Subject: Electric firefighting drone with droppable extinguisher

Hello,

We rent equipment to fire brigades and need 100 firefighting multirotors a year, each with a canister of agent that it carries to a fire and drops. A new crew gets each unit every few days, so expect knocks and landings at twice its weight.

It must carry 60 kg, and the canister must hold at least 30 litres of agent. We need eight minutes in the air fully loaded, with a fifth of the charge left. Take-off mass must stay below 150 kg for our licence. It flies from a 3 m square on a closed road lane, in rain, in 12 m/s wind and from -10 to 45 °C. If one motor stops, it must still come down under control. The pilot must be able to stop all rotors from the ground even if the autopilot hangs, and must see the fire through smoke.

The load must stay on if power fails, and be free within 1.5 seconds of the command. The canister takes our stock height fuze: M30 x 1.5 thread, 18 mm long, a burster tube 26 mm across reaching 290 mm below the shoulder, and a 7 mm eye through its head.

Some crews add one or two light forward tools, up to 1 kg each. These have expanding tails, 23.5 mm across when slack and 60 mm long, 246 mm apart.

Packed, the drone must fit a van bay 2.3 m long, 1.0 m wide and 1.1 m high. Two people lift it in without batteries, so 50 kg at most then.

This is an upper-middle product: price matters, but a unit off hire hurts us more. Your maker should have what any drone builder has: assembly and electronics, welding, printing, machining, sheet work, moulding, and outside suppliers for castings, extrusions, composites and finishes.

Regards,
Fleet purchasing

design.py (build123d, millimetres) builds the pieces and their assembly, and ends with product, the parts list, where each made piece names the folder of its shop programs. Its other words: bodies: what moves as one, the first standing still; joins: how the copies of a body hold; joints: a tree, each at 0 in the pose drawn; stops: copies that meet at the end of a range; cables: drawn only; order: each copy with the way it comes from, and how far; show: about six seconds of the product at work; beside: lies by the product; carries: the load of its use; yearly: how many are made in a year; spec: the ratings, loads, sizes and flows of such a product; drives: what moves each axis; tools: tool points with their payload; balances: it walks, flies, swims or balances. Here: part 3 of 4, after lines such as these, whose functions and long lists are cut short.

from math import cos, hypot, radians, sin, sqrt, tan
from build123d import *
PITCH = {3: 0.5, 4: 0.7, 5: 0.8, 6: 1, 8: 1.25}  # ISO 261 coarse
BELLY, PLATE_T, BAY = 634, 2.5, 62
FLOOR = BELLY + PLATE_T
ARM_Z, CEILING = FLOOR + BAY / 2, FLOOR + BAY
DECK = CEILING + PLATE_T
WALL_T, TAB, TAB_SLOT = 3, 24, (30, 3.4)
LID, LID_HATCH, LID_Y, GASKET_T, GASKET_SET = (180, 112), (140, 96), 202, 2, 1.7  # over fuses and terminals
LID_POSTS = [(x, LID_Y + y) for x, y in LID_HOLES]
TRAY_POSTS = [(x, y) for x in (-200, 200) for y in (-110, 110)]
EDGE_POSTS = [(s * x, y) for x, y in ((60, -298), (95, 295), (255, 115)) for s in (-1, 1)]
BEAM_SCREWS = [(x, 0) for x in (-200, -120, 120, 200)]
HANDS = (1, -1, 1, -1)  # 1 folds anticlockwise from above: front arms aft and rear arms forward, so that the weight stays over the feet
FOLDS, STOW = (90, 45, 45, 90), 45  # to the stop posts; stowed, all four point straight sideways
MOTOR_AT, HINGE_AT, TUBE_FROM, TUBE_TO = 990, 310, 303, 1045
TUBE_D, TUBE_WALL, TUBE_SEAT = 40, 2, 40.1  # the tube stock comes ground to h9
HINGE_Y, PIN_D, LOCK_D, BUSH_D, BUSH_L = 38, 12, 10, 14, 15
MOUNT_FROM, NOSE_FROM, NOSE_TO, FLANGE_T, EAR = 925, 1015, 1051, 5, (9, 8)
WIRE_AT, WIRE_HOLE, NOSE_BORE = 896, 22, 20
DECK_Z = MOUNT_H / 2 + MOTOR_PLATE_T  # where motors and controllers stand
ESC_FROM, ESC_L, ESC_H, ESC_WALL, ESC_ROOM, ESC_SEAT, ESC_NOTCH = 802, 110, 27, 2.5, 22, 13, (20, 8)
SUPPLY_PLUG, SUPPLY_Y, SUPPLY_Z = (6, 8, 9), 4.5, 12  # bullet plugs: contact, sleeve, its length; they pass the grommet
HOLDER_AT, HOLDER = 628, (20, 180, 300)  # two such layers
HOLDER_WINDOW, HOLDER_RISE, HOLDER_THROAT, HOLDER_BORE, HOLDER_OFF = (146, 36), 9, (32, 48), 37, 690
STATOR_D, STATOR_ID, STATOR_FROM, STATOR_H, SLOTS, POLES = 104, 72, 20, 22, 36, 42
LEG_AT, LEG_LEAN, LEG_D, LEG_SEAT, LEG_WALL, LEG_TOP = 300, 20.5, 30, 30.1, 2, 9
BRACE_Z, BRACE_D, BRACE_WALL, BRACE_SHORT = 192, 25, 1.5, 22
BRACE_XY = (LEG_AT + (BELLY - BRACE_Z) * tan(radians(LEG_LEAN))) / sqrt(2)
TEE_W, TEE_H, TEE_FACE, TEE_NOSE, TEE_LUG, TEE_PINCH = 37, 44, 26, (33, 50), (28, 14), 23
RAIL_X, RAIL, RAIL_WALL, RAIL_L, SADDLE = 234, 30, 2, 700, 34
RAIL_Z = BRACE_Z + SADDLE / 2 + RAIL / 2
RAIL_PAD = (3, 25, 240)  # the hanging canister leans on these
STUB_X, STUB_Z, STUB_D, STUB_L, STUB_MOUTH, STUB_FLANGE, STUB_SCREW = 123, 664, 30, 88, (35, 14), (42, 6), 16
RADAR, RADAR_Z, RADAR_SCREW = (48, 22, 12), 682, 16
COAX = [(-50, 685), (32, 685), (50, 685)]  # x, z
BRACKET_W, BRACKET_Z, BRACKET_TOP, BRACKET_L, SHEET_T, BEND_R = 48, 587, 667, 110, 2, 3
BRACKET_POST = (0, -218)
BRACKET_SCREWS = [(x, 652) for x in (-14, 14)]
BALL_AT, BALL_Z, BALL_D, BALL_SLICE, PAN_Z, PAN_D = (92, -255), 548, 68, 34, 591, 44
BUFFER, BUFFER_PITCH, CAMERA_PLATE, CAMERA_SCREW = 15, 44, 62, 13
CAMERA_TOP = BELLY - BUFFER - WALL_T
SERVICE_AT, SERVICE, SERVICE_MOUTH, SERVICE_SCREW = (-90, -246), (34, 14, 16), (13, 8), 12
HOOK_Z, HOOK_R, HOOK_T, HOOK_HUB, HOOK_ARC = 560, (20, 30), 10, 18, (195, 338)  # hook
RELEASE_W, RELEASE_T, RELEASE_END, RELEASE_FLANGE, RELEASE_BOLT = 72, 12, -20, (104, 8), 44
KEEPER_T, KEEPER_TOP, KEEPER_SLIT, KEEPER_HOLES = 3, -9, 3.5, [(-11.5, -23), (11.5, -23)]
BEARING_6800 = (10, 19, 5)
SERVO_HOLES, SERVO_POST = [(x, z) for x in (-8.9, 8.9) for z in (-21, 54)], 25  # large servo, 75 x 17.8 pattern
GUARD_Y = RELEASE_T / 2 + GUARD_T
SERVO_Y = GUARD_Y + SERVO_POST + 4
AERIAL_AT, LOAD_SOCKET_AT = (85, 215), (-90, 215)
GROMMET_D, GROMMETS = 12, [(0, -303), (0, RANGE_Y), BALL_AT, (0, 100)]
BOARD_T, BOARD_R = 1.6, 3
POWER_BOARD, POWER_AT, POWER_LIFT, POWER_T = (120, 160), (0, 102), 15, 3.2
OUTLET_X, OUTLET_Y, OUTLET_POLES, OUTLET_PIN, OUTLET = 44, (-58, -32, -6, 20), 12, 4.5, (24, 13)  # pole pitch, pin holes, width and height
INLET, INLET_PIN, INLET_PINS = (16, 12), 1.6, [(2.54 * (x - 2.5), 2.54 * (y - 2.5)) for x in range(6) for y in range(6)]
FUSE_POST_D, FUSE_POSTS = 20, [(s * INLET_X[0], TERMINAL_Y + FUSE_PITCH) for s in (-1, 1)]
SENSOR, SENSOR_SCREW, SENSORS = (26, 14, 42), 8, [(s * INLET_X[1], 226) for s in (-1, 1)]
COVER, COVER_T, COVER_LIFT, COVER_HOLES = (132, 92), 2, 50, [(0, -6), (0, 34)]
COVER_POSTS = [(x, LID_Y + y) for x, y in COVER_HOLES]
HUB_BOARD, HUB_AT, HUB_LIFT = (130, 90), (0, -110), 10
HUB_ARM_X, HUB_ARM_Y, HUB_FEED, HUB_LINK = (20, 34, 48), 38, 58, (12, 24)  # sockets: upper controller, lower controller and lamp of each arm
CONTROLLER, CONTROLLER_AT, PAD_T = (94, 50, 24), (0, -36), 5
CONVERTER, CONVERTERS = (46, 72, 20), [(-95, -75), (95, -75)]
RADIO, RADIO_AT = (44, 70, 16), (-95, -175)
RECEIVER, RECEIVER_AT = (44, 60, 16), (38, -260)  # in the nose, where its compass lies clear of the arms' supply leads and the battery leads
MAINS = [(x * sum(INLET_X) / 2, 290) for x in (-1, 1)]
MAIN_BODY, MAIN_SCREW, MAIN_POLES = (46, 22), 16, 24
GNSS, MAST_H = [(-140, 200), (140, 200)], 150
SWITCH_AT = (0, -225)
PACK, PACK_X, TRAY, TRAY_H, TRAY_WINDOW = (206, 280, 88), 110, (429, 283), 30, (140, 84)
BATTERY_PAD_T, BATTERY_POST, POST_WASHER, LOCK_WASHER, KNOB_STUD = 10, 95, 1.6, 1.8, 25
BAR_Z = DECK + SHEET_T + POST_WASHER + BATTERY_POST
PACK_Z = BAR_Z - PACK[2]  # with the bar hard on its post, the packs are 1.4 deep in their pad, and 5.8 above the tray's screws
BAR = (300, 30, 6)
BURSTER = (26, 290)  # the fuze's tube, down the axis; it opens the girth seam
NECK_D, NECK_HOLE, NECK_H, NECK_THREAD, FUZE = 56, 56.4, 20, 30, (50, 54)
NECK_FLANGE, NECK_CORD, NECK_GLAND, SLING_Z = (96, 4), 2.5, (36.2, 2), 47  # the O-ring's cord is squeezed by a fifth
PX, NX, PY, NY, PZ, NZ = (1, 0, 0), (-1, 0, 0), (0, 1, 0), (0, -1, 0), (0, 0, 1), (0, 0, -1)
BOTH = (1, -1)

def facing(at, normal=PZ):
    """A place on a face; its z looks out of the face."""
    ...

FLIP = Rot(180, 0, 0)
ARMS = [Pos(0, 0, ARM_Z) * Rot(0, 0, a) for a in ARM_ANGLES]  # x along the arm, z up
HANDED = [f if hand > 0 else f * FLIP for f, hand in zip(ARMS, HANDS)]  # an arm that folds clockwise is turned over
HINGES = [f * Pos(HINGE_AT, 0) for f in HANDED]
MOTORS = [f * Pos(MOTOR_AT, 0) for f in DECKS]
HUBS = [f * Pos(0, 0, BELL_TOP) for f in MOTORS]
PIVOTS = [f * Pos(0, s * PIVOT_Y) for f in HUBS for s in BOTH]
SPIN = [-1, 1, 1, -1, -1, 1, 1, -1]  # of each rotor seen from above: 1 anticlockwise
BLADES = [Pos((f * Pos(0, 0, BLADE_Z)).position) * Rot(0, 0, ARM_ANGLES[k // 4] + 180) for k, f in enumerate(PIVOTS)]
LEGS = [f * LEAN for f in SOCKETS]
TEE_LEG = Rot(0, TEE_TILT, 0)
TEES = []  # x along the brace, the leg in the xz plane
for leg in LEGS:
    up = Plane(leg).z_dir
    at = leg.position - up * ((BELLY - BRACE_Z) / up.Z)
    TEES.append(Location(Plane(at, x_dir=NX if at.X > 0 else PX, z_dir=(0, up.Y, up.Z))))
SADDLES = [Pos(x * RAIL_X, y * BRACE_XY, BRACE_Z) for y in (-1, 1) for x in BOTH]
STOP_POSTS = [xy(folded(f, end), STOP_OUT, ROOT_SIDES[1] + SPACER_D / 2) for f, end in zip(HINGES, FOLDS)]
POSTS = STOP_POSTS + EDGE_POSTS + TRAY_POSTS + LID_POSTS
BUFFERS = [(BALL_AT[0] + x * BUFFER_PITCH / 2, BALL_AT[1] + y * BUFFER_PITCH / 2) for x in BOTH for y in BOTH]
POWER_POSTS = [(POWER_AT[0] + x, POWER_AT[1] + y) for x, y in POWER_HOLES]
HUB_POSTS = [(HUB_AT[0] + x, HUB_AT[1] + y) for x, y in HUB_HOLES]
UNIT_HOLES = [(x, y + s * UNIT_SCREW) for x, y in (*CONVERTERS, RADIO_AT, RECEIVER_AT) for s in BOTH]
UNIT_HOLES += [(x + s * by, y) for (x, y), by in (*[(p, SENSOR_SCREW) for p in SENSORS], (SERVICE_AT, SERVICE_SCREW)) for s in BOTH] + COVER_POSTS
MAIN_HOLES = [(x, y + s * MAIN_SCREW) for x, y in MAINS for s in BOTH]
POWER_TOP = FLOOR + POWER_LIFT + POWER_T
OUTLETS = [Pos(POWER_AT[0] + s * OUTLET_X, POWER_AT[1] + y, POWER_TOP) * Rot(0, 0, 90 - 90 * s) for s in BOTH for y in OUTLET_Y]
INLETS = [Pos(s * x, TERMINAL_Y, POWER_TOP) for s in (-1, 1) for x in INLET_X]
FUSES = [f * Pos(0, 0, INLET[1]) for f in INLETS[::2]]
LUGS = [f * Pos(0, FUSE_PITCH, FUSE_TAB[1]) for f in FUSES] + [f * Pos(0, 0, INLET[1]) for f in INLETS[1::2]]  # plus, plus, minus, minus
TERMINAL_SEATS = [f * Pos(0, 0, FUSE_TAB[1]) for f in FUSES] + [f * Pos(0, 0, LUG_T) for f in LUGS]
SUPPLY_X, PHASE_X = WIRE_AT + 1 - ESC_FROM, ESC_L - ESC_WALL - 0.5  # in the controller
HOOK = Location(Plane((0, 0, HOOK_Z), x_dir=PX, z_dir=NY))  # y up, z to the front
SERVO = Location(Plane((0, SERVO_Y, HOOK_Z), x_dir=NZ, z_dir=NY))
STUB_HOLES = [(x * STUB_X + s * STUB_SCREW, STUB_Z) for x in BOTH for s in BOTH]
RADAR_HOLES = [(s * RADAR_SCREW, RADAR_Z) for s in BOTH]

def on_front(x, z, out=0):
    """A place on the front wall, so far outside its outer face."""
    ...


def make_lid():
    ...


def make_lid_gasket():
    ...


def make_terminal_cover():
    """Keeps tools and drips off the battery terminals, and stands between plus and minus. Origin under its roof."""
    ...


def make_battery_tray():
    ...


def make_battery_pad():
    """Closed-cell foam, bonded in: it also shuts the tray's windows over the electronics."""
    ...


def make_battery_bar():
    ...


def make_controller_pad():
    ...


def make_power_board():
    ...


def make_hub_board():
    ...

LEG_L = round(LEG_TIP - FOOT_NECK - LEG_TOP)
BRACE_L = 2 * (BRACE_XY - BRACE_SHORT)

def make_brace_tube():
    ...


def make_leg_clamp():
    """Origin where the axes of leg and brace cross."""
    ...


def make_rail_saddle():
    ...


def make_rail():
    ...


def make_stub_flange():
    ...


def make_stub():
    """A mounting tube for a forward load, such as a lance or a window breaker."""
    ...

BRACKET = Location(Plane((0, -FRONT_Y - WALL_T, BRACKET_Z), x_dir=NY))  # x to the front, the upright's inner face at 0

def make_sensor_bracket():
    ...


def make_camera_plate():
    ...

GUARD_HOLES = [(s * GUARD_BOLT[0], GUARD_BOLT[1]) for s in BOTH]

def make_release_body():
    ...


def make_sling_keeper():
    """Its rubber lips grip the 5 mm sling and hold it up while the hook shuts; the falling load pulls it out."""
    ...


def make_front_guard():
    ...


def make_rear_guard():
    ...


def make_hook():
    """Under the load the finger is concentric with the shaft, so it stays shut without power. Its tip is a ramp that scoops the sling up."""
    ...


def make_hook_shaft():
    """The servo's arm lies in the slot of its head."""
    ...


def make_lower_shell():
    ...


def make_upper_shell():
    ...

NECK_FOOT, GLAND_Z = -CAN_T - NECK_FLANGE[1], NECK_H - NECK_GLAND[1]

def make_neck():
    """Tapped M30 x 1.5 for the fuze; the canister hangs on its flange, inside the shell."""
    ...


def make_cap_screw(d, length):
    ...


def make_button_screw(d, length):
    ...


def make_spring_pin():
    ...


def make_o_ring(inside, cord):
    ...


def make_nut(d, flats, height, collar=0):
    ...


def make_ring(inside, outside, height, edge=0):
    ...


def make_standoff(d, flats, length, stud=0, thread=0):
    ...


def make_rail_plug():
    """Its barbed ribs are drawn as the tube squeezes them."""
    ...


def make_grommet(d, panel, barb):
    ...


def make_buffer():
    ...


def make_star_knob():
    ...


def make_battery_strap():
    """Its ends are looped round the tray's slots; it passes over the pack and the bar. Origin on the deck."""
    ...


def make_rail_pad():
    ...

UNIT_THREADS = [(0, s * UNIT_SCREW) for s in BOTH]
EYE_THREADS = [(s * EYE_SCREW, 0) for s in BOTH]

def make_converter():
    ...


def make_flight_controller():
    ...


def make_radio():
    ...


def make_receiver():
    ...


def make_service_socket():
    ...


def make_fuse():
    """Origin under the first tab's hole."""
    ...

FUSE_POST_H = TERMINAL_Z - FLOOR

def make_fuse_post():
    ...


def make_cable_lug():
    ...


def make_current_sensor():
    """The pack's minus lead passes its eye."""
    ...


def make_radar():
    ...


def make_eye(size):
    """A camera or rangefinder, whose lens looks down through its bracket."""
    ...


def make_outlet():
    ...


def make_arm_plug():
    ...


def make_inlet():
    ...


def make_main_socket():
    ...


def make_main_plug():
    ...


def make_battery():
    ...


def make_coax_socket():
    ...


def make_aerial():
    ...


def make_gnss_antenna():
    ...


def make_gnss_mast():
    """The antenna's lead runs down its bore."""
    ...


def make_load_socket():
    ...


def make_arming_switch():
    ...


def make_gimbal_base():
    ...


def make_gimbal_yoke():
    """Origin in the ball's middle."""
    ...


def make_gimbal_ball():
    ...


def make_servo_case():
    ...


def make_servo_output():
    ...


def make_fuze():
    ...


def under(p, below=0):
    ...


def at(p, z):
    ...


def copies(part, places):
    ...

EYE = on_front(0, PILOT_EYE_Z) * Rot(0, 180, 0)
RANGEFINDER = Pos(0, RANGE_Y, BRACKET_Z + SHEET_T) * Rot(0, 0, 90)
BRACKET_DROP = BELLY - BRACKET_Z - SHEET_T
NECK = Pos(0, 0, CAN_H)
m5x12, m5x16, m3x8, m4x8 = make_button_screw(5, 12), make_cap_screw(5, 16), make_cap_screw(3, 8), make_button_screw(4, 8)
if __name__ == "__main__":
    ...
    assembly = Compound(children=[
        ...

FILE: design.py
        *copies(make_leg_clamp(), TEES),  # Leg clamp
        *copies(make_cap_screw(4, 14), [f * TEE_LEG * facing((-TEE_PINCH, TEE_LUG[1] / 2, 0), PY) for f in TEES]),  # Leg pinch screw
        *copies(make_brace_tube(), [Pos(0, s * BRACE_XY, BRACE_Z) for s in (-1, 1)]),  # Brace tube
        *copies(make_rail_saddle(), SADDLES),  # Rail saddle
        *copies(make_rail(), [Pos(s * RAIL_X, 0, RAIL_Z) for s in BOTH]),  # Rail
        *copies(make_rail_pad(), [Pos(s * (RAIL_X - (RAIL + RAIL_PAD[0]) / 2), 0, RAIL_Z) for s in BOTH]),  # Rail pad
        *copies(make_rail_plug(), [Location(Plane((x * RAIL_X, y * RAIL_L / 2, RAIL_Z), x_dir=PX, z_dir=(0, y, 0))) for y in (-1, 1) for x in BOTH]),  # Rail plug
        *copies(make_cap_screw(5, 45), [f * Pos(0, 0, SADDLE / 2 + RAIL_WALL) for f in SADDLES]),  # Rail bolt
        *copies(make_nut(5, 8, 4.7, 1.5), [f * facing((0, 0, -SADDLE / 2), NZ) for f in SADDLES]),  # Rail nut
        *copies(make_stub_flange(), [on_front(s * STUB_X, STUB_Z) for s in BOTH]),  # Stub flange
        *copies(make_stub(), [on_front(s * STUB_X, STUB_Z, STUB_FLANGE[1]) for s in BOTH]),  # Stub
        *copies(m4x8, [on_front(*p, -WALL_T) * FLIP for p in STUB_HOLES]),  # Stub screw
        on_front(0, RADAR_Z) * make_radar(),  # Radar
        *copies(m3x8, [on_front(*p, -WALL_T) * FLIP for p in RADAR_HOLES]),  # Radar screw
        *copies(make_coax_socket(), [on_front(*p) for p in COAX]),  # Coax socket
        *copies(make_nut(6, 10, 3), [on_front(*p, -WALL_T) * FLIP for p in COAX]),  # Coax nut
        BRACKET * make_sensor_bracket(),  # Sensor bracket
        *copies(make_button_screw(4, 12), [on_front(*p, SHEET_T) for p in BRACKET_SCREWS]),  # Bracket screw
        *copies(make_nut(4, 7, 3.2, 1.8), [on_front(*p, -WALL_T) * FLIP for p in BRACKET_SCREWS]),  # Bracket nut
        at(BRACKET_POST, BRACKET_Z + SHEET_T) * make_standoff(4, 7, BRACKET_DROP),  # Bracket post
        *copies(m4x8, [at(BRACKET_POST, FLOOR), under(BRACKET_POST, BELLY - BRACKET_Z)]),  # Post screw
        EYE * make_eye((42, 26, 24)),  # Pilot camera
        RANGEFINDER * make_eye((50, 38, 22)),  # Rangefinder
        *copies(m3x8, [f * facing((*p, -SHEET_T), NZ) for f in (EYE, RANGEFINDER) for p in EYE_THREADS]),  # Eye screw
        *copies(make_buffer(), [at(p, BELLY - BUFFER) for p in BUFFERS]),  # Buffer
        *copies(m4x8, [at(p, FLOOR) for p in BUFFERS] + [under(p, BELLY - CAMERA_TOP) for p in BUFFERS]),  # Buffer screw
        at(BALL_AT, CAMERA_TOP) * make_camera_plate(),  # Camera plate
        *copies(m3x8, [at(BALL_AT, CAMERA_TOP + WALL_T) * Pos(0, s * CAMERA_SCREW) for s in BOTH]),  # Camera screw
        at(BALL_AT, PAN_Z) * make_gimbal_base(),  # Gimbal base
        at(BALL_AT, BALL_Z) * make_gimbal_yoke(),  # Gimbal yoke
        at(BALL_AT, BALL_Z) * make_gimbal_ball(),  # Gimbal ball
        HOOK * make_release_body(),  # Release body
        *copies(make_cap_screw(6, 25), [under((s * RELEASE_BOLT, 0), RELEASE_FLANGE[1]) for s in BOTH]),  # Release bolt
        HOOK * Pos(0, 0, RELEASE_T / 2) * make_front_guard(),  # Front guard
        HOOK * Rot(0, 180, 0) * Pos(0, 0, RELEASE_T / 2) * make_rear_guard(),  # Rear guard
        *copies(make_cap_screw(5, 25), [HOOK * Pos(*p, GUARD_Y) for p in GUARD_HOLES]),  # Guard bolt
        HOOK * Pos(0, 0, GUARD_Y) * make_sling_keeper(),  # Sling keeper
        *copies(make_button_screw(3, 8), [HOOK * Pos(*p, GUARD_Y + KEEPER_T) for p in KEEPER_HOLES]),  # Keeper screw
        *copies(make_ring(13, *BEARING_6800[1:], 0.2), [HOOK * f * Pos(0, 0, RELEASE_T / 2) for f in (Location(), FLIP)]),  # Hook bearing outer ring
        *copies(make_ring(BEARING_6800[0], 12.9, BEARING_6800[2], 0.2), [HOOK * f * Pos(0, 0, RELEASE_T / 2) for f in (Location(), FLIP)]),  # Hook bearing inner ring
        HOOK * make_hook(),  # Hook
        HOOK * make_hook_shaft(),  # Hook shaft
        HOOK * facing((0, -8, 0), PY) * make_spring_pin(),  # Hook pin
        *copies(make_standoff(4, 7, SERVO_POST, 6), [HOOK * Pos(*p, -GUARD_Y) * Rot(0, 180, 90) for p in SERVO_HOLES]),  # Servo post
        SERVO * make_servo_case(),  # Servo case
        SERVO * make_servo_output(),  # Servo output
        *copies(make_cap_screw(4, 10), [HOOK * facing((*p, -SERVO_Y), NZ) for p in SERVO_HOLES]),  # Servo screw
        *copies(make_grommet(GROMMET_D, PLATE_T, 2.5), [at(p, BELLY) for p in GROMMETS]),  # Grommet
        under(AERIAL_AT) * make_aerial(),  # Aerial
        at(AERIAL_AT, FLOOR) * make_nut(6, 10, 3),  # Aerial nut
        under(LOAD_SOCKET_AT) * make_load_socket(),  # Load socket
        at(LOAD_SOCKET_AT, FLOOR) * make_nut(12, 18, 6),  # Load socket nut
        at(POWER_AT, FLOOR + POWER_LIFT) * make_power_board(),  # Power board
        *copies(make_standoff(3, 5.5, POWER_LIFT), [at(p, FLOOR) for p in POWER_POSTS]),  # Power post
        *copies(make_cap_screw(3, 10), [under(p) for p in POWER_POSTS] + [at(p, POWER_TOP) for p in POWER_POSTS]),  # Power screw
        *copies(make_outlet(), OUTLETS),  # Outlet
        *copies(make_arm_plug(), OUTLETS),  # Arm plug
        *copies(make_inlet(), INLETS),  # Inlet
        at(HUB_AT, FLOOR + HUB_LIFT) * make_hub_board(),  # Hub board
        *copies(make_standoff(3, 5.5, HUB_LIFT), [at(p, FLOOR) for p in HUB_POSTS]),  # Hub post
        *copies(make_cap_screw(3, 6), [under(p) for p in HUB_POSTS] + [at(p, FLOOR + HUB_LIFT + BOARD_T) for p in HUB_POSTS]),  # Board screw
        at(CONTROLLER_AT, FLOOR) * make_controller_pad(),  # Controller pad
        at(CONTROLLER_AT, FLOOR + PAD_T) * make_flight_controller(),  # Flight controller
        *copies(make_converter(), [at(p, FLOOR) for p in CONVERTERS]),  # Converter
        at(RADIO_AT, FLOOR) * make_radio(),  # Radio
        at(RECEIVER_AT, FLOOR) * make_receiver(),  # GNSS receiver
        at(SERVICE_AT, FLOOR) * make_service_socket(),  # Service socket
        *copies(make_fuse(), FUSES),  # Fuse
        *copies(make_fuse_post(), [at(p, FLOOR) for p in FUSE_POSTS]),  # Fuse post
        *copies(m5x12, [under(p) for p in FUSE_POSTS]),  # Fuse post screw
        *copies(make_cable_lug(), LUGS),  # Cable lug
        *copies(make_ring(8.4, 16, 1.6), TERMINAL_SEATS),  # Terminal washer
        *copies(make_cap_screw(8, 14), [f * Pos(0, 0, 1.6) for f in TERMINAL_SEATS]),  # Terminal screw
        *copies(make_current_sensor(), [at(p, FLOOR) for p in SENSORS]),  # Current sensor
        *copies(make_standoff(3, 5.5, COVER_LIFT), [at(p, FLOOR) for p in COVER_POSTS]),  # Cover post
        Pos(0, LID_Y, FLOOR + COVER_LIFT) * make_terminal_cover(),  # Terminal cover
        *copies(m3x8, [at(p, FLOOR + COVER_LIFT + COVER_T) for p in COVER_POSTS]),  # Cover screw
        *copies(m3x8, [under(p) for p in UNIT_HOLES]),  # Unit screw
        *copies(make_main_socket(), [at(p, DECK) for p in MAINS]),  # Main socket
        *copies(m3x8, [facing((*p, CEILING), NZ) for p in MAIN_HOLES]),  # Main screw
        *copies(make_main_plug(), [at(p, DECK) for p in MAINS]),  # Main plug
        *copies(make_gnss_mast(), [at(p, DECK) for p in GNSS]),  # GNSS mast
        *copies(make_gnss_antenna(), [at(p, DECK + MAST_H) for p in GNSS]),  # GNSS antenna
        *copies(make_nut(6, 10, 3), [facing((*p, CEILING), NZ) for p in GNSS]),  # GNSS nut
        at(SWITCH_AT, DECK) * make_arming_switch(),  # Arming switch
        facing((*SWITCH_AT, CEILING), NZ) * make_nut(12, 18, 6),  # Switch nut
        Pos(0, LID_Y, DECK) * make_lid_gasket(),  # Lid gasket
        Pos(0, LID_Y, DECK + GASKET_SET) * make_lid(),  # Lid
        *copies(make_button_screw(5, 16), [at(p, DECK + GASKET_SET + WALL_T) for p in LID_POSTS]),  # Lid screw
        Pos(0, 0, DECK) * make_battery_tray(),  # Battery tray
        *copies(make_button_screw(5, 16), [at(p, DECK + SHEET_T) for p in TRAY_POSTS + BEAM_SCREWS]),  # Tray screw
        Pos(0, 0, DECK + SHEET_T) * make_battery_pad(),  # Battery pad
        Pos(0, 0, DECK + SHEET_T) * make_ring(6.4, 12, POST_WASHER),  # Post washer
        Pos(0, 0, BAR_Z - BATTERY_POST) * make_standoff(6, 10, BATTERY_POST, 16, 20),  # Battery post
        *copies(make_battery(), [Pos(s * PACK_X, 0, PACK_Z) for s in (-1, 1)]),  # Battery
        Pos(0, 0, BAR_Z) * make_battery_bar(),  # Battery bar
        Pos(0, 0, BAR_Z + BAR[2]) * make_ring(6.5, 13.5, LOCK_WASHER),  # Knob washer
        Pos(0, 0, BAR_Z + BAR[2] + LOCK_WASHER) * make_star_knob(),  # Star knob
        *copies(make_battery_strap(), [Pos(s * PACK_X, 0, DECK) for s in (-1, 1)]),  # Battery strap
        Location() * make_lower_shell(),  # Lower shell
        NECK * FLIP * make_upper_shell(),  # Upper shell
        NECK * make_neck(),  # Neck
        NECK * Pos(0, 0, (NECK_H + GLAND_Z) / 2) * make_o_ring(NECK_THREAD - 0.5, NECK_CORD),  # Neck seal
        NECK * Pos(0, 0, NECK_H) * make_fuze(),  # Fuze
    ])


# ---------------------------------------------------------------- product
def some(name, k=0, count=1):
    """The k-th set of so many copies."""
    return [f"{name}-{k * count + i + 1}" for i in range(count)]


def one(name, k=0):
    return f"{name}-{k + 1}"


def sets(k, counts):
    return [copy for name, count in counts.items() for copy in some(name, k, count)]


def point(frame, *p):
    return [round(v, 3) for v in (frame * Pos(*p)).position]


def way(frame, direction):
    return [round(v, 6) for v in ((frame * Pos(Vector(direction).normalized())).position - frame.position)]

def blade_copy(k):
    hand = SPIN[k // 2]
    return one("Blade CCW" if hand > 0 else "Blade CW", sum(SPIN[i // 2] == hand for i in range(k)))


WORLD = Location()
CORNERS = ("front right", "rear right", "rear left", "front left")
ROTORS = [f"{corner} {side} rotor" for corner in CORNERS for side in ("upper", "lower")]
BLADE_NAMES = [f"{rotor[:-6]} blade {n}" for rotor in ROTORS for n in (1, 2)]
LAMINATE, CARBON = "phenolic laminate", "carbon fibre epoxy"
ALU, HARD_ALU = "aluminium 6061-T6", "aluminium 7075-T6"
BLACK, WEAVE, ORANGE, RED = "#1d1e21 anodised aluminium", "#26282c plastic", "#ee4a1c anodised aluminium", "#e8380f paint"

MADE = {
    "Bottom plate": (HARD_ALU, "#3c3f46 anodised aluminium"), "Top plate": (HARD_ALU, "#26282c anodised aluminium"), "Front wall": (LAMINATE, WEAVE), "Lid": (LAMINATE, WEAVE),
    "Cheek wall": (LAMINATE, WEAVE), "Side wall": (LAMINATE, WEAVE), "Camera plate": (LAMINATE, WEAVE), "Trim": ("ASA", "#c8321e plastic"),
    "Lid gasket": ("rubber EPDM", "black rubber"), "Sling keeper": ("rubber EPDM", "#45484e rubber"), "Terminal cover": ("PA12", "grey plastic"),
    "Spacer": (HARD_ALU, "#a8202a anodised aluminium"), "Load beam": (ALU, BLACK), "Fork": (HARD_ALU, BLACK), "Arm root": (HARD_ALU, BLACK),
    "Hinge pin": ("stainless steel 420", "stainless steel"), "Tube clamp": (ALU, BLACK), "Tip mount": (ALU, ORANGE), "Tip nose": (ALU, ORANGE),
    "Lamp board": ("FR4", "white"), "Lens": ("PC", "clear"), "Blade holder": ("foam", "#4b4540 foam"), "Motor plate": (HARD_ALU, BLACK),
    "ESC housing": (ALU, "#34373b anodised aluminium"), "Motor base": (ALU, BLACK), "Bearing sleeve": ("stainless steel 303", "stainless steel"),
    "Motor shaft": ("stainless steel 420", "stainless steel"), "Bell cap": (ALU, BLACK), "Flux ring": ("mild steel S235", "#2b2c31 paint"),
    "Prop hub": (HARD_ALU, BLACK), "Hub cap": (HARD_ALU, BLACK), "Pivot sleeve": ("stainless steel 303", "stainless steel"),
    "Leg socket": (ALU, BLACK), "Leg clamp": (ALU, BLACK), "Rail saddle": (ALU, BLACK), "Rail": ("aluminium 6063-T6", "#6f665c anodised aluminium"),
    "Stub flange": (ALU, "aluminium"), "Stub": (ALU, BLACK), "Sensor bracket": ("aluminium 5052-H32", BLACK), "Release body": (HARD_ALU, BLACK),
    "Front guard": (HARD_ALU, "#45484e anodised aluminium"), "Rear guard": (HARD_ALU, "#45484e anodised aluminium"),
    "Hook": ("stainless steel 420", "stainless steel"), "Hook shaft": ("stainless steel 303", "stainless steel"),
    "Power board": ("FR4", "green"), "Hub board": ("FR4", "green"), "Controller pad": ("foam", "black foam"), "Battery pad": ("foam", "black foam"),
    "Battery tray": ("aluminium 5052-H32", BLACK), "Battery bar": (ALU, BLACK),
    "Lower shell": ("aluminium 5052-H32", RED), "Upper shell": ("aluminium 5052-H32", RED), "Neck": (ALU, RED),
}
STANDARD = {
    "ISO7380 M5x12": ("Belly screw", "Deck screw", "Fuse post screw"), "ISO7380 M5x8": ("Cheek screw", "Root dog screw"), "ISO7380 M5x16": ("Tray screw", "Lid screw"),
    "ISO7380 M8x35": ("Pivot screw",), "ISO7040 M8": ("Pivot nut",), "ISO4762 M8x14": ("Terminal screw",), "ISO7089 M8": ("Terminal washer",), "ISO7089 M6": ("Post washer",),
    "ISO4762 M5x45": ("Rail bolt",), "ISO7380 M4x8": ("Stub screw", "Buffer screw", "Post screw"), "ISO7380 M4x12": ("Bracket screw",), "ISO7380 M3x14": ("Dog screw",),
    "ISO4762 M3x6": ("Board screw",), "ISO4762 M3x8": ("Radar screw", "Eye screw", "Camera screw", "Unit screw", "Main screw", "Cover screw"), "ISO4762 M3x10": ("Power screw",),
    "ISO4762 M4x10": ("Servo screw",), "ISO4762 M4x12": ("Plate screw",), "ISO4762 M4x16": ("Clamp screw",), "ISO4762 M4x25": ("ESC screw",),
    "ISO4762 M5x14": ("Socket screw short",), "ISO4762 M5x16": ("Root screw", "Socket pinch screw"), "ISO4762 M4x14": ("Leg pinch screw",), "ISO4762 M5x20": ("Socket screw long",),
    "ISO4762 M5x25": ("Guard bolt",), "ISO7380 M5x40": ("Hub screw",), "ISO4762 M6x12": ("Shaft screw",), "ISO4762 M6x25": ("Release bolt",),
    "ISO10642 M5x16": ("Motor screw",), "ISO7380 M3x8": ("Lens screw", "Keeper screw"), "ORING 29.5x2.5": ("Neck seal",),
    "ISO7040 M5": ("Rail nut",), "ISO10511 M4": ("Bracket nut",), "ISO4035 M6": ("Coax nut", "Aerial nut", "GNSS nut"),
    "ISO4035 M12x1": ("Load socket nut", "Switch nut"),
    "BEARING 6002": ("Motor bearing outer ring", "Motor bearing inner ring"), "BEARING 6800": ("Hook bearing outer ring", "Hook bearing inner ring"),
}


def thread(male, d, z0, z1, p=(0, 0), pitch=None):
    return {"male": male, "d": d, "pitch": pitch or PITCH[d], "from": [*p, z0], "to": [*p, z1]}


def bought(name, material, finish, grams, *threads):
    return {"bought": name, "material": material, "finish": finish, "grams": grams, **({"threads": list(threads)} if threads else {})}


def m3(places):
    return [thread(False, 3, 0, 7, p) for p in places]


STATOR = "wound stator 104 x 22, 36 slots, for a 60 KV brushless outrunner motor, 67 V 6500 W"
GIMBAL = "ball gimbal camera 68 mm, zoom and thermal, with its brushless pan and tilt servo motors, 12 V 8 W"
SERVO_NAME = "waterproof servo 66 x 30, steel gears, double arm, 180 deg, 15 N m stall, 12 V 8 A"
BLADE_NAME = "folding propeller blade 48 x 17.5 inch, {}, carbon-epoxy, 12 mm shank, sold in balanced pairs"
TUBE_NAME = "roll-wrapped carbon-epoxy tube {} x {}, 600 MPa, cut to {:.0f}"
# At full thrust an arm tube sees 160 MPa, and the edge of a blade's eye 80 MPa.
UNITS = {
    "Arm tube": bought(TUBE_NAME.format(TUBE_D, TUBE_D - 2 * TUBE_WALL, TUBE_TO - TUBE_FROM) + " and drilled", CARBON, WEAVE, 272),
    "Leg tube": bought(TUBE_NAME.format(LEG_D, LEG_D - 2 * LEG_WALL, LEG_L), CARBON, WEAVE, 176),
    "Brace tube": bought(TUBE_NAME.format(BRACE_D, round(BRACE_D - 2 * BRACE_WALL), BRACE_L) + " and drilled", CARBON, WEAVE, 105),
    "Blade CCW": bought(BLADE_NAME.format("anticlockwise"), CARBON, "#23272d plastic", 195),
    "Blade CW": bought(BLADE_NAME.format("clockwise"), CARBON, "#23272d plastic", 195),
    "Blade bush": bought("wrapped composite bush 12 x 14 x 10", "mild steel strip with sintered bronze and PTFE lining", "tin-plated steel", 3.1),
    "Disc spring": bought("stainless disc spring 25 x 12.2 x 0.7, 1.6 high when free, 490 N at 1.2", "stainless spring steel", "stainless steel", 2.05),
    "Lock pin": bought("ball lock pin 10 x 70, round handle, stainless, 43 kN double shear", "stainless steel 304", "stainless steel", 62),
    "Hinge bush": bought("wrapped composite bush 12 x 14 x 15", "mild steel strip with sintered bronze and PTFE lining", "tin-plated steel", 4.6),
    "ESC board": bought("FOC speed controller board, 18S 80 V 150 A, CAN, enable input, potted", "FR4", "#17502f plastic", 140),
    "Supply plug": bought("bullet cable plug 6 mm with sleeve, 70 A, 150 A peak", "brass", "black plastic", 3.5),
    "Phase plug": bought("bullet cable plug 5 mm with sleeve, 60 A, 130 A peak", "brass", "brass", 2.2),
    "Stator stack": bought(STATOR, "electrical steel", "steel", 520), "Stator winding": bought(STATOR, "copper", "copper", 260),
    "Magnet ring": bought("rotor magnet ring 112 x 105 x 22, 42 poles, NdFeB N45SH", "neodymium", "nickel", 160),
    "Shaft washer": bought("heavy washer DIN 6340 M6, 6.4 x 17 x 3, hardened to 350 HV, zinc flake", "steel", "zinc steel", 4.6),
    "Blade washer": bought("thrust washer 12.2 x 26 x 1, steel-backed, PTFE face", "mild steel strip with sintered bronze and PTFE lining", "tin-plated steel", 2.9),
    "Foot": bought("rubber ball-end plug for tube 30 x 2", "rubber EPDM", "black rubber", 22),
    "Rail plug": bought("ribbed tube end plug for tube 30 x 30 x 2", "polyethylene", "#7d7364 plastic", 5),
    "Rail pad": bought("self-adhesive sponge rubber strip 25 x 3", "rubber EPDM", "black rubber", 8),
    "Radar": bought("obstacle radar 77 GHz, 12 V 2 W", "ABS", "#b9b8a8 plastic", 25, *m3([(s * RADAR_SCREW, 0) for s in BOTH])),
    "Coax socket": bought("SMA bulkhead socket with dust cap", "brass", "brass", 6, thread(True, 6, 0, -9)),
    "Pilot camera": bought("pilot camera 1080p, 12 V 2 W", "aluminium", "black", 35, *m3(EYE_THREADS)),
    "Rangefinder": bought("laser rangefinder 100 m, 5 V 1 W", "ABS", "black plastic", 45, *m3(EYE_THREADS)),
    "Buffer": bought("rubber buffer mount 15 x 15 M4, two tapped holes", "rubber with steel plates", "#5a4f44 rubber", 7, thread(False, 4, 0, 6.5), thread(False, 4, BUFFER, BUFFER - 6.5)),
    "Gimbal base": bought(GIMBAL, "aluminium", "black", 70, *[thread(False, 3, CAMERA_TOP - PAN_Z, CAMERA_TOP - PAN_Z - 7, (0, s * CAMERA_SCREW)) for s in BOTH]),
    "Gimbal yoke": bought(GIMBAL, "aluminium", "black", 70), "Gimbal ball": bought(GIMBAL, "aluminium", "black", 130),
    "Bracket post": bought("hexagon standoff M4 x 45, female-female, 7 across flats", "aluminium", "black", 4, thread(False, 4, 0, BRACKET_DROP)),
    "Hook pin": bought("slotted spring pin 3 x 16, ISO 8752", "stainless spring steel", "stainless steel", 0.6),
    "Servo post": bought("hexagon standoff M4 x 25, male-female, 7 across flats", "stainless steel", "stainless steel", 7, thread(True, 4, 0, -6), thread(False, 4, SERVO_POST, SERVO_POST - 10)),
    "Servo case": bought(SERVO_NAME, "aluminium", "black", 190), "Servo output": bought(SERVO_NAME, "steel", "steel", 12),
    "Grommet": bought("push-in rubber grommet 12 x 8 x 2.5", "rubber EPDM", "black rubber", 0.7),
    "Arm grommet": bought("push-in rubber grommet 22 x 18 x 5", "rubber EPDM", "black rubber", 1.3),
    "Aerial": bought("stub antenna 2.4 GHz, bulkhead", "TPE", "black plastic", 12, thread(True, 6, 0, -9)),
    "Load socket": bought("circular panel socket M12 with cap, 4 poles, for the fuze's arming lead", "brass", "#2f322f paint", 22, thread(True, 12, 0, -13, pitch=1)),
    "Power post": bought("hexagon standoff M3 x 15, female-female, 5.5 across flats, nylon", "PA6", "black plastic", 0.4, thread(False, 3, 0, POWER_LIFT)),
    "Hub post": bought("hexagon standoff M3 x 10, female-female, 5.5 across flats", "brass", "brass", 1.6, thread(False, 3, 0, HUB_LIFT)),
    "Cover post": bought("hexagon standoff M3 x 50, female-female, 5.5 across flats, nylon", "PA6", "black plastic", 1.2, thread(False, 3, 0, COVER_LIFT)),
    "Outlet": bought("two-pole power board socket, 6 mm contacts, keyed, 70 A, 150 A peak", "PA6", "yellow plastic", 15),
    "Arm plug": bought("two-pole power cable plug, 6 mm contacts, keyed, 70 A, 150 A peak", "PA6", "yellow plastic", 12),
    "Inlet": bought("board terminal M8, 36 pins, 350 A, 500 A peak", "brass", "tin-plated steel", 24, thread(False, 8, INLET[1], 0.5)),
    "Cable lug": bought("crimp cable lug DIN 46235, M8, 35 mm2", "copper", "tin-plated steel", 20),
    "Flight controller": bought("flight controller, triple IMU, barometer, dual CAN, two supply inputs, 5 V 3 W", "aluminium", "#4a4d52 paint", 110),
    "Converter": bought("DC-DC converter 36-90 V to 12 V 15 A, potted", "aluminium", "aluminium", 110, *m3(UNIT_THREADS)),
    "Radio": bought("control and video radio 2.4 GHz, with a switched stop output, 12 V 8 W", "aluminium", "#4a4d52 paint", 75, *m3(UNIT_THREADS)),
    "GNSS receiver": bought("dual-antenna RTK satellite receiver with heading and compass, 12 V 2 W", "aluminium", "#4a4d52 paint", 55, *m3(UNIT_THREADS)),
    "Service socket": bought("USB panel socket with sealing cap, two M3 ears", "PBT", "grey plastic", 8, *m3([(s * SERVICE_SCREW, 0) for s in BOTH])),
    "Fuse": bought("bolt-down fuse 400 A 80 V DC slow, M8 holes 50.8 apart", "copper", "tin-plated steel", 22),
    "Fuse post": bought("standoff insulator 20 x 30, tapped M8 and M5", "glass-filled polyester", "red plastic", 22,
                        thread(False, 5, 0, 11), thread(False, 8, FUSE_POST_H, FUSE_POST_H - 11)),
    "Current sensor": bought("Hall current sensor 500 A, 18 mm eye, 5 V", "PBT", "blue plastic", 24, *m3([(s * SENSOR_SCREW, 0) for s in BOTH])),
    "Main socket": bought("anti-spark battery panel socket, keyed, 250 A, 500 A peak", "PA6", "black plastic", 55, *m3([(0, s * MAIN_SCREW) for s in BOTH])),
    "Main plug": bought("anti-spark battery plug, keyed, 250 A, 500 A peak", "PA6", "yellow plastic", 65),
    "GNSS antenna": bought("helical RTK satellite antenna, bulkhead", "ABS", "black plastic", 22, thread(True, 6, 0, -9)),
    "GNSS mast": bought("hollow antenna mast 12 x 150, M6 male-female", "aluminium", "black", 24, thread(True, 6, 0, -9), thread(False, 6, MAST_H, MAST_H - 11)),
    "Arming switch": bought("latching arming push button 12 mm, IP67", "aluminium", "red", 9, thread(True, 12, 0, -16, pitch=1)),
    "Battery post": bought("hexagon standoff M6 x 95, male-female, 10 across flats", "stainless steel", "stainless steel", 63,
                           thread(True, 6, 0, -16), thread(False, 6, BATTERY_POST, BATTERY_POST - 20)),
    "Knob washer": bought("wedge-locking washer pair M6, 13.5 wide", "stainless steel", "stainless steel", 1.5),
    "Battery strap": bought("lashing strap 25 mm with cam buckle, 2500 N", "woven cloth webbing", "black fabric", 40) | {"flexible": True},
    "Battery": bought("lithium battery pack 18S 66.6 V 32 Ah, with protection board and thermistor", "lithium cells in an ABS case", "#33363b plastic", 11000),
    "Star knob": bought("star knob 40, M6x25 stud", "PA6", "black plastic", 22, thread(True, 6, 0, -KNOB_STUD)),
    "Fuze": bought("electronic height fuze with central burster tube, its own cell and a sling eye", "aluminium", "#1c2b33 paint", 600, thread(True, NECK_THREAD, 0, -18, pitch=1.5)),
}
PIECES = {name: {"folder": name.lower().replace(" ", "_"), "material": material, "finish": finish} for name, (material, finish) in MADE.items()}
PIECES |= {name: {"bought": size} for size, names in STANDARD.items() for name in names} | UNITS
PIECES["Neck"]["threads"] = [thread(False, NECK_THREAD, GLAND_Z, NECK_FOOT, pitch=1.5)]
CANISTER = ("Lower shell", "Upper shell", "Neck", "Neck seal", "Fuze")
BLACK_SCREWS = ("Dog screw", "Clamp screw", "Socket pinch screw", "Leg pinch screw", "Rail bolt", "Release bolt", "Socket screw long", "Socket screw short")
for size, names in STANDARD.items():
    for name in names:
        if size.startswith("ISO"):
            PIECES[name]["finish"] = "blackened steel" if name in BLACK_SCREWS else "stainless steel"

ARM_SET = {"Arm tube": 1, "Arm root": 1, "Hinge bush": 2, "Root screw": 2, "Root dog screw": 2, "Tube clamp": 1, "Clamp screw": 2, "Tip mount": 1,
           "Tip nose": 1, "Dog screw": 6, "Lamp board": 1, "Lens": 1, "Lens screw": 2, "Motor plate": 2, "Arm grommet": 2, "Plate screw": 8, "Motor screw": 8, "Motor base": 2,
           "Stator stack": 2, "Stator winding": 2, "Motor bearing outer ring": 4, "ESC housing": 2, "ESC board": 2, "ESC screw": 8, "Supply plug": 4, "Phase plug": 6}
ROTOR_SET = {"Motor bearing inner ring": 2, "Bearing sleeve": 1, "Motor shaft": 1, "Shaft washer": 1, "Shaft screw": 1, "Bell cap": 1, "Flux ring": 1,
             "Magnet ring": 1, "Prop hub": 1, "Hub cap": 1, "Hub screw": 4, "Pivot screw": 2, "Pivot nut": 2, "Pivot sleeve": 2, "Disc spring": 2, "Blade washer": 4}
bodies = {"frame": ["Bottom plate-1"], "camera pan": ["Gimbal yoke-1"], "camera tilt": ["Gimbal ball-1"],
          "hook": ["Hook-1", "Hook shaft-1", "Hook pin-1", "Servo output-1", *some("Hook bearing inner ring", 0, 2)]}
joints = [
    {"name": "camera pan", "type": "hinge", "on": "frame", "moves": "camera pan", "at": [*BALL_AT, PAN_Z], "axis": PZ, "range": [-150, 150]},
    {"name": "camera tilt", "type": "hinge", "on": "camera pan", "moves": "camera tilt", "at": [*BALL_AT, BALL_Z], "axis": PX, "range": [-90, 90]},
    {"name": "hook", "type": "hinge", "on": "frame", "moves": "hook", "at": [0, 0, HOOK_Z], "axis": PY, "range": [0, 180]}]
drives = [
    {"joint": "camera pan", "by": ["Gimbal base-1", "Gimbal yoke-1"], "rated": 0.15, "peak": 0.3, "speed": 60},
    {"joint": "camera tilt", "by": ["Gimbal yoke-1", "Gimbal ball-1"], "rated": 0.1, "peak": 0.2, "speed": 60},
    {"joint": "hook", "by": ["Servo case-1", "Servo output-1"], "rated": 7.5, "peak": 15, "speed": 200}]
stops = []
PLAIN_WALLS = some("Cheek wall", 0, 4) + some("Side wall", 0, 5)
# Screws that clamp metal or laminate are set in medium threadlocker; the plugs hold by sprung contacts, not by a press fit
joins = [
    *[[copy, "Bottom plate-1", "glue"] for copy in ("Front wall-1", *PLAIN_WALLS)],
    *[[copy, "Top plate-1", "glue"] for copy in some("Trim", 0, 2)],
    *[[one("Stub", k), one("Stub flange", k), "glue"] for k in range(2)],
    *[[one("Outlet", k), "Power board-1", "solder"] for k in range(8)], *[[one("Arm plug", k), one("Outlet", k), "press"] for k in range(8)],
    *[[copy, "Power board-1", "solder"] for copy in some("Inlet", 0, 4)], *[[one("Main plug", k), one("Main socket", k), "press"] for k in range(2)],
    ["Controller pad-1", "Bottom plate-1", "glue"], ["Flight controller-1", "Controller pad-1", "glue"], ["Battery pad-1", "Battery tray-1", "glue"],
    *[[one("Battery strap", k), lashed, "tie"] for k in range(2) for lashed in ("Battery tray-1", one("Battery", k))],  # each strap lashes its pack to the tray
    *[[one("Rail pad", k), one("Rail", k), "glue"] for k in range(2)],
    ["Hook bearing outer ring-1", "Front guard-1", "press"], ["Hook bearing outer ring-2", "Rear guard-1", "press"],
    *[[copy, "Hook shaft-1", "glue"] for copy in some("Hook bearing inner ring", 0, 2)],  # a retaining compound that can be pressed apart
    ["Hook pin-1", "Hook-1", "press"], ["Neck seal-1", "Fuze-1", "press"],  # the ring is stretched over the fuze's stem
    ["Upper shell-1", "Lower shell-1", "weld"], ["Neck-1", "Upper shell-1", "weld"]]  # TIG
for k, corner in enumerate(CORNERS):
    arm, lock, holder = f"{corner} arm", f"{corner} lock", f"{corner} holder"
    bodies |= {arm: sets(k, ARM_SET), lock: some("Lock pin", k), holder: some("Blade holder", k, 2)}
    first = {f"{c} holder": 0 for c in CORNERS} | {lock: 85}  # the holders stay on for transport
    # For transport all four arms point sideways, 2.02 x 0.81 m; or the rear ones stay open and the front ones go on to their posts, 1.66 x 1.19 m.
    # In each place the lock pin drops through plates and root.
    # The holder is pulled off the tube and the blades, which spread its slits
    joints += [
        {"name": lock, "type": "slide", "on": "frame", "moves": lock, "at": point(HINGES[k], 0, -HINGE_Y, 0), "axis": PZ, "range": [0, 85], "comes_out": True},
        {"name": f"{corner} fold", "type": "hinge", "on": "frame", "moves": arm, "at": point(HINGES[k], 0, HINGE_Y, 0), "axis": way(HINGES[k], PZ), "range": [0, FOLDS[k]], "after": first},
        {"name": holder, "type": "slide", "on": arm, "moves": holder, "at": point(ARMS[k], HOLDER_AT, 0, 0), "axis": way(ARMS[k], NY), "range": [0, HOLDER_OFF], "loose": True}]
    stops += [{"joint": f"{corner} fold", "at": 0, "between": [one("Arm root", k), one("Fork", k)]},
              {"joint": f"{corner} fold", "at": FOLDS[k], "between": [one("Arm root", k), one("Spacer", k)]}]
    joins += [*[[copy, one("Arm root", k), "press"] for copy in some("Hinge bush", k, 2)],  # wrapped bushes, drawn as closed by their H7 seat
              [one("Arm root", k), one("Arm tube", k), "clamp"], [one("Tube clamp", k), one("Arm tube", k), "clamp"],
              [one("Leg socket", k), one("Leg tube", k), "clamp"], [one("Leg clamp", k), one("Leg tube", k), "clamp"], [one("Foot", k), one("Leg tube", k), "press"],
              [one("Leg clamp", k), one("Brace tube", k in (1, 2)), "glue"], [one("Rail plug", k), one("Rail", k % 2), "press"],
              [*some("Blade holder", k, 2), "glue"]]
# At 129 kg a rotor hovers at 2230 rpm with 9.2 N m; at 3000 rpm it takes 16 N m, and all eight lift 230 kg.
for k, rotor in enumerate(ROTORS):
    bodies[rotor] = sets(k, ROTOR_SET)
    joints.append({"name": rotor, "type": "hinge", "on": f"{CORNERS[k // 2]} arm", "moves": rotor, "at": point(MOTORS[k], 0, 0, STATOR_FROM), "axis": [0, 0, SPIN[k]]})
    drives.append({"joint": rotor, "by": [one("Stator stack", k), one("Magnet ring", k)], "rated": 11, "peak": 18, "speed": 3000 * 6})
    # Stator and flux ring are pressed with retaining compound, which holds them in frost; the controller is potted
    joins += [[one("Stator stack", k), one("Motor base", k), "press"], [one("Motor shaft", k), one("Bell cap", k), "press"], [one("Flux ring", k), one("Bell cap", k), "press"],
              [one("Magnet ring", k), one("Flux ring", k), "glue"], [one("ESC board", k), one("ESC housing", k), "glue"],
              *[[copy, one("ESC board", k), "press"] for copy in some("Supply plug", k, 2) + some("Phase plug", k, 3)],
              *[[copy, one("Motor base", k), "press"] for copy in some("Motor bearing outer ring", k, 2)]]
for k, name in enumerate(BLADE_NAMES):
    bodies[name] = [blade_copy(k), one("Blade bush", k)]
    joins.append([one("Blade bush", k), blade_copy(k), "press"])
    joints.append({"name": name, "type": "hinge", "on": ROTORS[k // 2], "moves": name, "at": point(BLADES[k], 0, 0, 0), "axis": way(PIVOTS[k], (0, 0, k % 2 * 2 - 1)),
                   "range": [0, 180], "holds_by": [one("Blade washer", 2 * k + 1), blade_copy(k)]})  # straight at 90
    stops += [{"joint": name, "at": end, "between": [blade_copy(k), one("Prop hub", k // 2)]} for end in (0, 180)]


def put(names, direction=None, travel=30, frame=WORLD):
    names = [names] if isinstance(names, str) else list(names)
    return {"put": names} | ({"from": way(frame, direction), "travel": travel} if direction else {})


def group(name, *steps):
    return {"group": name, "steps": list(steps)}


def motor_steps(k):
    f = MOTORS[k]
    bearing = lambda i: [one("Motor bearing outer ring", 2 * k + i), one("Motor bearing inner ring", 2 * k + i)]
    return [
        group(f"bell {k + 1}", put(one("Bell cap", k)), put(one("Motor shaft", k), PZ, 55, f), put(one("Flux ring", k), NZ, 45, f), put(one("Magnet ring", k), NZ, 40, f)),
        group(f"motor {k + 1}", put(one("Motor base", k)), put([one("Stator stack", k), one("Stator winding", k)], PZ, 40, f), put(bearing(0), NZ, 30, f),
              put(one("Bearing sleeve", k), PZ, 35, f), put(bearing(1), PZ, 20, f), put(f"@bell {k + 1}", PZ, 45, f), put(one("Shaft washer", k), NZ, 20, f),
              put(one("Shaft screw", k), NZ, 30, f), put(one("Motor plate", k), NZ, 10, f), put(some("Motor screw", k, 4), NZ, 20, f),
              put(one("Arm grommet", k), NZ, 10, f)),
        group(f"controller {k + 1}", put(one("ESC housing", k)), put(one("ESC board", k), NZ, 30, f),
              put(some("Supply plug", k, 2), NZ, 25, f), *[put(plug, PX, 15, f) for plug in some("Phase plug", k, 3)])]


def arm_steps(k):
    f, dogs = HANDED[k], some("Dog screw", k, 6)
    drives_on = [step for j in (2 * k, 2 * k + 1) for step in (
        put(f"@motor {j + 1}", PZ, 40, MOTORS[j]), put(some("Plate screw", j, 4), PZ, 70, MOTORS[j]),
        put(f"@controller {j + 1}", PZ, 60, MOTORS[j]), put(some("ESC screw", j, 4), PZ, 70, MOTORS[j]))]
    return [
        *motor_steps(2 * k), *motor_steps(2 * k + 1),
        group(f"lamp {k + 1}", put(one("Tip nose", k)), put(one("Lamp board", k), PX, 10, f), put(one("Lens", k), PX, 20, f), put(some("Lens screw", k, 2), PX, 25, f)),
        group(f"root {k + 1}", put(one("Arm root", k)), put(one("Hinge bush", 2 * k), PZ, 20, f), put(one("Hinge bush", 2 * k + 1), NZ, 20, f)),
        group(f"arm {k + 1}", put(one("Arm tube", k)), put(one("Tube clamp", k), PX, 240, f), put(some("Clamp screw", k, 2), PZ, 40, f), put(one("Tip mount", k), PX, 130, f),
              put(f"@lamp {k + 1}", PX, 40, f), put(dogs[:3], PY, 20, f), put(dogs[3:], NY, 20, f), put(f"@root {k + 1}", NX, 90, f),
              put(some("Root dog screw", k, 2), NY, 15, f), put(some("Root screw", k, 2), PZ, 40, f), *drives_on,
              put(one("Fork", k), NX, 60, f), put(one("Hinge pin", k), PZ, 70))]


def gear_steps(side, legs):
    """A brace with its two legs."""
    steps = [put(one("Brace tube", side)), put(one("Rail saddle", 2 * side), PX, 100), put(one("Rail saddle", 2 * side + 1), NX, 100)]
    for k in legs:
        steps += [put(one("Leg clamp", k), NX, 40, TEES[k]), put(one("Leg tube", k), PZ, 240, LEGS[k]), put(one("Leg pinch screw", k), PY, 30, TEES[k]),
                  put(one("Foot", k), NZ, 40, LEGS[k]), put(one("Leg socket", k), PZ, 60, LEGS[k]), put(one("Socket pinch screw", k), PY, 30, LEGS[k])]
    return group(("front legs", "rear legs")[side], *steps)


def propeller_steps(k):
    f, washers, first = HUBS[k], some("Blade washer", k, 4), SPIN[k] > 0  # the folded blades overlap a little
    blades = (2 * k + first, 2 * k + 1 - first)
    return [*[group(f"blade {j + 1}", put(blade_copy(j)), put(one("Blade bush", j), PZ, 15, f)) for j in blades],
            group(f"propeller {k + 1}", put(one("Prop hub", k)), put(some("Pivot screw", k, 2), NZ, 45, f), put(some("Pivot sleeve", k, 2), PZ, 35, f), put(washers[::2], PZ, 35, f),
                  *[put(f"@blade {j + 1}", PZ, 60, f) for j in blades], put(washers[1::2], PZ, 25, f), put(some("Disc spring", k, 2), PZ, 25, f),
                  put(one("Hub cap", k), PZ, 20, f), put(some("Pivot nut", k, 2), PZ, 15, f)),
            put(f"@propeller {k + 1}", PZ, 40, f), put(some("Hub screw", k, 4), PZ, 50, f)]


POSTED = len(POSTS + BEAM_SCREWS)
belly, deck = some("Belly screw", 0, POSTED + 12), some("Deck screw", 0, len(STOP_POSTS + EDGE_POSTS) + 16)
order = [
    put("Bottom plate-1"), put(some("Grommet", 0, 4), NZ, 10), put([*some("Spacer", 0, len(POSTS)), "Load beam-1"], PZ), put(belly[:POSTED], NZ),
    put([*some("Power post", 0, 4), *some("Hub post", 0, 4)], PZ), put([*some("Power screw", 0, 4), *some("Board screw", 0, 4)], NZ),
    group("power", put("Power board-1"), put([*some("Outlet", 0, 8), *some("Inlet", 0, 4)], PZ)), put("@power", PZ, 60), put("Hub board-1", PZ),
    put([*some("Power screw", 1, 4), *some("Board screw", 1, 4)], PZ), put("Controller pad-1", PZ), put("Flight controller-1", PZ),
    put([*some("Converter", 0, 2), "Radio-1", "GNSS receiver-1", "Service socket-1", *some("Fuse post", 0, 2), *some("Current sensor", 0, 2), *some("Cover post", 0, 2)], PZ, 60),
    put([*some("Unit screw", 0, len(UNIT_HOLES)), *some("Fuse post screw", 0, 2)], NZ),
    put(some("Fuse", 0, 2), PZ),
    put(["Aerial-1", "Load socket-1"], NZ), put(["Aerial nut-1", "Load socket nut-1"], PZ),
    group("camera", put("Camera plate-1"), put(some("Buffer", 0, 4), PZ), put(some("Buffer screw", 1, 4), NZ),
          put(["Gimbal base-1", "Gimbal yoke-1", "Gimbal ball-1"], NZ), put(some("Camera screw", 0, 2), PZ)),
    put("@camera", NZ), put(some("Buffer screw", 0, 4), PZ),
    group("front guard", put("Front guard-1"), put(["Hook bearing outer ring-1", "Hook bearing inner ring-1"], PY, 10),
          put("Sling keeper-1", NY, 10), put(some("Keeper screw", 0, 2), NY, 15)),
    group("release", put("Rear guard-1"), put(["Hook bearing outer ring-2", "Hook bearing inner ring-2"], NY, 10), put("Hook shaft-1", PY, 30), put("Hook-1", NY, 20),
          put("Hook pin-1", PZ, 80), put("Release body-1", NY, 20), put("@front guard", NY, 15), put(some("Guard bolt", 0, 2), NY), put(some("Servo post", 0, 4), PY),
          put(["Servo case-1", "Servo output-1"], PY), put(some("Servo screw", 0, 4), PY, 60)),
    put("@release", NZ), put(some("Release bolt", 0, 2), NZ, 120),
    group("front", put("Front wall-1"), put([*some("Stub flange", 0, 2), "Radar-1", *some("Coax socket", 0, 3)], NY), put(some("Stub", 0, 2), NY),
          put([*some("Stub screw", 0, 4), *some("Radar screw", 0, 2), *some("Coax nut", 0, 3)], PY)),
    put("@front", PZ, 70), put(PLAIN_WALLS, PZ, 70),
    group("sensors", put("Sensor bracket-1"), put("Pilot camera-1", PY, 10), put("Rangefinder-1", PZ, 10), put(some("Eye screw", 0, 2), NY), put(some("Eye screw", 1, 2), NZ)),
    put("@sensors", NY, 130), put(some("Bracket screw", 0, 2), NY), put(some("Bracket nut", 0, 2), PY, 15),
    put("Bracket post-1", PY, 20), put("Post screw-1", PZ), put("Post screw-2", NZ),
    *[step for k in range(4) for step in (*arm_steps(k), put(f"@arm {k + 1}", PZ, 90), put(belly[POSTED + 3 * k:][:3], NZ))],
    put(some("Arm plug", 0, 4), PX, 15), put(some("Arm plug", 1, 4), NX, 15),
    gear_steps(0, (0, 3)), gear_steps(1, (1, 2)), put("@front legs", NZ, 120), put("@rear legs", NZ, 120),
    put([*some("Socket screw long", 0, 8), *some("Socket screw short", 0, 8)], NZ),
    put(some("Rail", 0, 2), PZ, 40), put(some("Rail pad", 0, 2), PZ), put(some("Rail bolt", 0, 4), PZ, 75), put(some("Rail nut", 0, 4), NZ, 10), put(some("Rail plug", 0, 2), NY, 20), put(some("Rail plug", 1, 2), PY, 20),
    group("deck", put("Top plate-1"), put([*some("Trim", 0, 2), *some("Main socket", 0, 2), *some("GNSS mast", 0, 2), "Arming switch-1"], PZ),
          put([*some("Main screw", 0, 4), *some("GNSS nut", 0, 2), "Switch nut-1"], NZ), put(some("GNSS antenna", 0, 2), PZ)),
    put("@deck", PZ, 40), put([*deck, *some("Cheek screw", 0, 8)], PZ), put(some("Lock pin", 0, 4), PZ, 85),
    # The battery leads come in with the deck, on their sockets; their lugs are bolted down and covered through the lid's hatch.
    {"put": some("Cable lug", 0, 2), "path": [[0, 0, 12], [0, -8, 0], [0, 0, 30]]}, put(some("Cable lug", 1, 2), PZ, 45),
    put(some("Terminal washer", 0, 6), PZ, 45), put(some("Terminal screw", 0, 6), PZ, 55), put("Terminal cover-1", PZ, 55), put(some("Cover screw", 0, 2), PZ),
    put("Lid gasket-1", PZ, 10), put("Lid-1", PZ, 10), put(some("Lid screw", 0, 4), PZ),
    put("Battery tray-1", PZ), put([*some("Tray screw", 0, 8), "Post washer-1"], PZ), put("Battery post-1", PZ), put("Battery pad-1", PZ, 100), put(some("Battery", 0, 2), PZ, 100),
    put("Battery bar-1", PZ), put("Knob washer-1", PZ), put("Star knob-1", PZ), {"put": some("Battery strap", 0, 2), "in_place": "threaded"}, put(some("Main plug", 0, 2), PZ),
    *[step for k in range(8) for step in propeller_steps(k)],
    *[group(f"holder {k + 1}", put(one("Blade holder", 2 * k)), put(one("Blade holder", 2 * k + 1), PX, 10, f)) for k, f in enumerate(ARMS)],
    *[{"put": [f"@holder {k + 1}"], "path": [[v * 242 for v in way(f, NX)], [v * 115 for v in way(f, NY)]]} for k, f in enumerate(ARMS)],
    group("canister", put("Upper shell-1"), put("Neck-1", NZ, 190), put("Lower shell-1", NZ), put("Neck seal-1", PZ), put("Fuze-1", PZ, BURSTER[1] + 10)), put("@canister", NZ, 420),
]


def run(body, *stations, frame=WORLD):
    """Points of a cable, each with its direction."""
    return [[body, point(frame, *p), way(frame, d)] for p, d in stations]


def cable(d, colour, *runs):
    return {"d": d, "finish": f"{colour} rubber", "through": [p for r in runs for p in r]}


def twin(d, colours, *runs, poles=None, ends=(1, 1)):
    """Two wires side by side; at both ends they part to their poles' distance, and cross over where ends has -1."""
    def beside(body, p, direction, by):
        across = Vector(direction).cross(Vector(PZ)) if any(direction[:2]) else Vector(PX)
        return [body, [round(v, 3) for v in Vector(p) + across.normalized() * by], direction]

    points = [p for r in runs for p in r]
    apart = [ends[0] * (poles or d), *[d + 0.4] * (len(points) - 2), ends[1] * (poles or d)]
    return [cable(d, colour, [beside(*p, s * a / 2) for p, a in zip(points, apart)]) for s, colour in zip(BOTH, colours)]


# Rails
#   66.6 V (75.6 full), 280 A in hover; 860 A with all drives at their peak on packs sagged to 60 V: each of two packs > anti-spark plug (500 A peak),
#     which is the disconnect > 35 mm2 > 400 A fuse, which holds a lone pack's 334 A, and a current sensor on minus > power board > a 100 A fuse and a keyed plug (150 A peak) for each drive >
#     10 mm2 pair > bullet plugs > speed controller (36 A in hover, 60 A rated, 107 A peak) > bullet plugs > three 6 mm2 leads > motor.
#   12 V A and B, 15 A each: power board, 5 A ceramic DC fuses > left and right converter > hub board.
#     Either, by diodes, and a fuse for each: radio, satellite receiver, radar, pilot camera, the rangefinder's own 5 V, the arming switch.
#     B, and a fuse for each: release servo (8 A), gimbal, lamps, load socket.
#   5 V A and B, 2 A each: two regulators on the hub board > the flight controller's two inputs and its current sensors, and nothing else.
# Signals: antennas > satellite receiver > hub board > flight controller > hub board > a CAN pair to each speed controller, a pulse to the servo.
#   Only speed controllers hang on the two CAN buses; every outside unit has its own serial line. The motors have no encoders or brakes.
# Stop: each speed controller's gate drivers run only while its enable wire is live. The arming switch feeds these wires, and the radio's own
#   stop output pulls them down from afar; neither passes the flight controller.
# Load socket: dead until both the arming switch and the flight controller close their own switch in its plus lead.
# The lid has a gasket, the tray's pad shuts the hatches, boards are varnished or potted. Signal cores are drawn as one lead or left to their
#   supply pair's way, and small plugs aren't drawn
# Each arm's leads are threaded outward from the body, bullet plugs first, with enough to spare to plug a controller in above its plate.
# A fold draws up to 70 mm of them from a loop of 100 in the body; the braided sleeve that makes them one stiff bundle from loop to tube isn't drawn
FRONT_LOOP = [((160, 12), (0, -1)), ((160, -14), (0, -1)), ((122, -60), (-1, -0.6)), ((92, -102), (0, -1)), ((128, -140), (1, -0.5))]  # place, heading
REAR_LOOP = [((122, 86), (0.6, -1)), ((150, 58), (1, 0)), ((177, 86), (0, 1)), ((164, 136), (0, 1))]
LOOP_Z = 677
HUB_TOP = FLOOR + HUB_LIFT + BOARD_T
OUTLET_Z = POWER_TOP + OUTLET[1] / 2
cables = []
for k, f in enumerate(ARMS):
    arm, sx, front = f"{CORNERS[k]} arm", (1, 1, -1, -1)[k], k in (0, 3)

    def to_arm(y, z, first=0):
        """Round the loop from its first station on, and through fork and root; y, z: the lead's place in the bundle."""
        loop = [(Vector(sx * px, py, LOOP_Z + z), Vector(sx * dx, dy).normalized()) for (px, py), (dx, dy) in (FRONT_LOOP if front else REAR_LOOP)[first:]]
        return (run("frame", *[(tuple(p + Vector(PZ).cross(d) * y), tuple(d)) for p, d in loop]) +
                run("frame", ((258, y, z), PX), frame=f) + run(arm, ((345, y, z), PX), ((400, y, z), PX), frame=f))

    for n, (z, pole) in enumerate((z, pole) for z in BOTH for pole in (-1, 1)):
        plug_y, y = POWER_AT[1] + OUTLET_Y[n // 2 + 2 * (not front)] + pole * OUTLET_POLES / 2, pole * sx * 6.3
        start = run("frame", ((sx * (OUTLET_X + 44), plug_y, OUTLET_Z), (sx, 0, 0)))
        rise = run(arm, ((870, y, 3.5 * z), PX), ((ESC_FROM + SUPPLY_X, pole * sx * SUPPLY_Y, (DECK_Z + SUPPLY_Z - SUPPLY_PLUG[2]) * z), (0, 0, z)), frame=f)
        cables.append(cable(6.5, "red" if pole * sx < 0 else "black", start, to_arm(y, 3.5 * z), rise))
    for n, (y, z) in enumerate(((7, 11), (7, -11), (-13, 0))):  # two signal pairs and the lamp's lead
        hub = (sx * HUB_ARM_X[n], HUB_AT[1] + (-HUB_ARM_Y if front else HUB_ARM_Y))
        if front:
            start = run("frame", ((*hub, HUB_TOP), PZ), ((hub[0], -112, 684), PY), ((sx * (60 + 3 * n), -66 - 4 * n, 684), (sx, 0, 0)))
        else:
            start = run("frame", ((*hub, HUB_TOP), PZ), ((sx * (50 + 8 * n), -45, 681), (sx * 0.5, 1, 0)), ((sx * (76 + 5 * n), 0, 684), PY),
                        ((sx * (70 + 5 * n), 85, 684), PY), ((sx * 95, 112 - 4 * n, 684), (sx, 0, 0)))
        up = 1 if z > 0 else -1
        end = (run(arm, ((860, 0, 12 * up), PX), ((877, 0, 12 * up), PX), ((WIRE_AT - 7, 0, 24 * up), (0, 0, up)), ((WIRE_AT - 7, 0, (DECK_Z + ESC_ROOM - 5) * up), (0, 0, up)), frame=f) if z else
               run(arm, ((WIRE_AT, y, 0), PX), ((1020, y, 0), PX), ((NOSE_TO + FLANGE_T, 0, 0), PX), frame=f))
        lead = start, to_arm(y, z, 3 * front), end
        cables += [cable(3, "white", *lead)] if z else twin(1.6, ("red", "black"), *lead, poles=2.5, ends=(1 if front else -1, HANDS[k]))
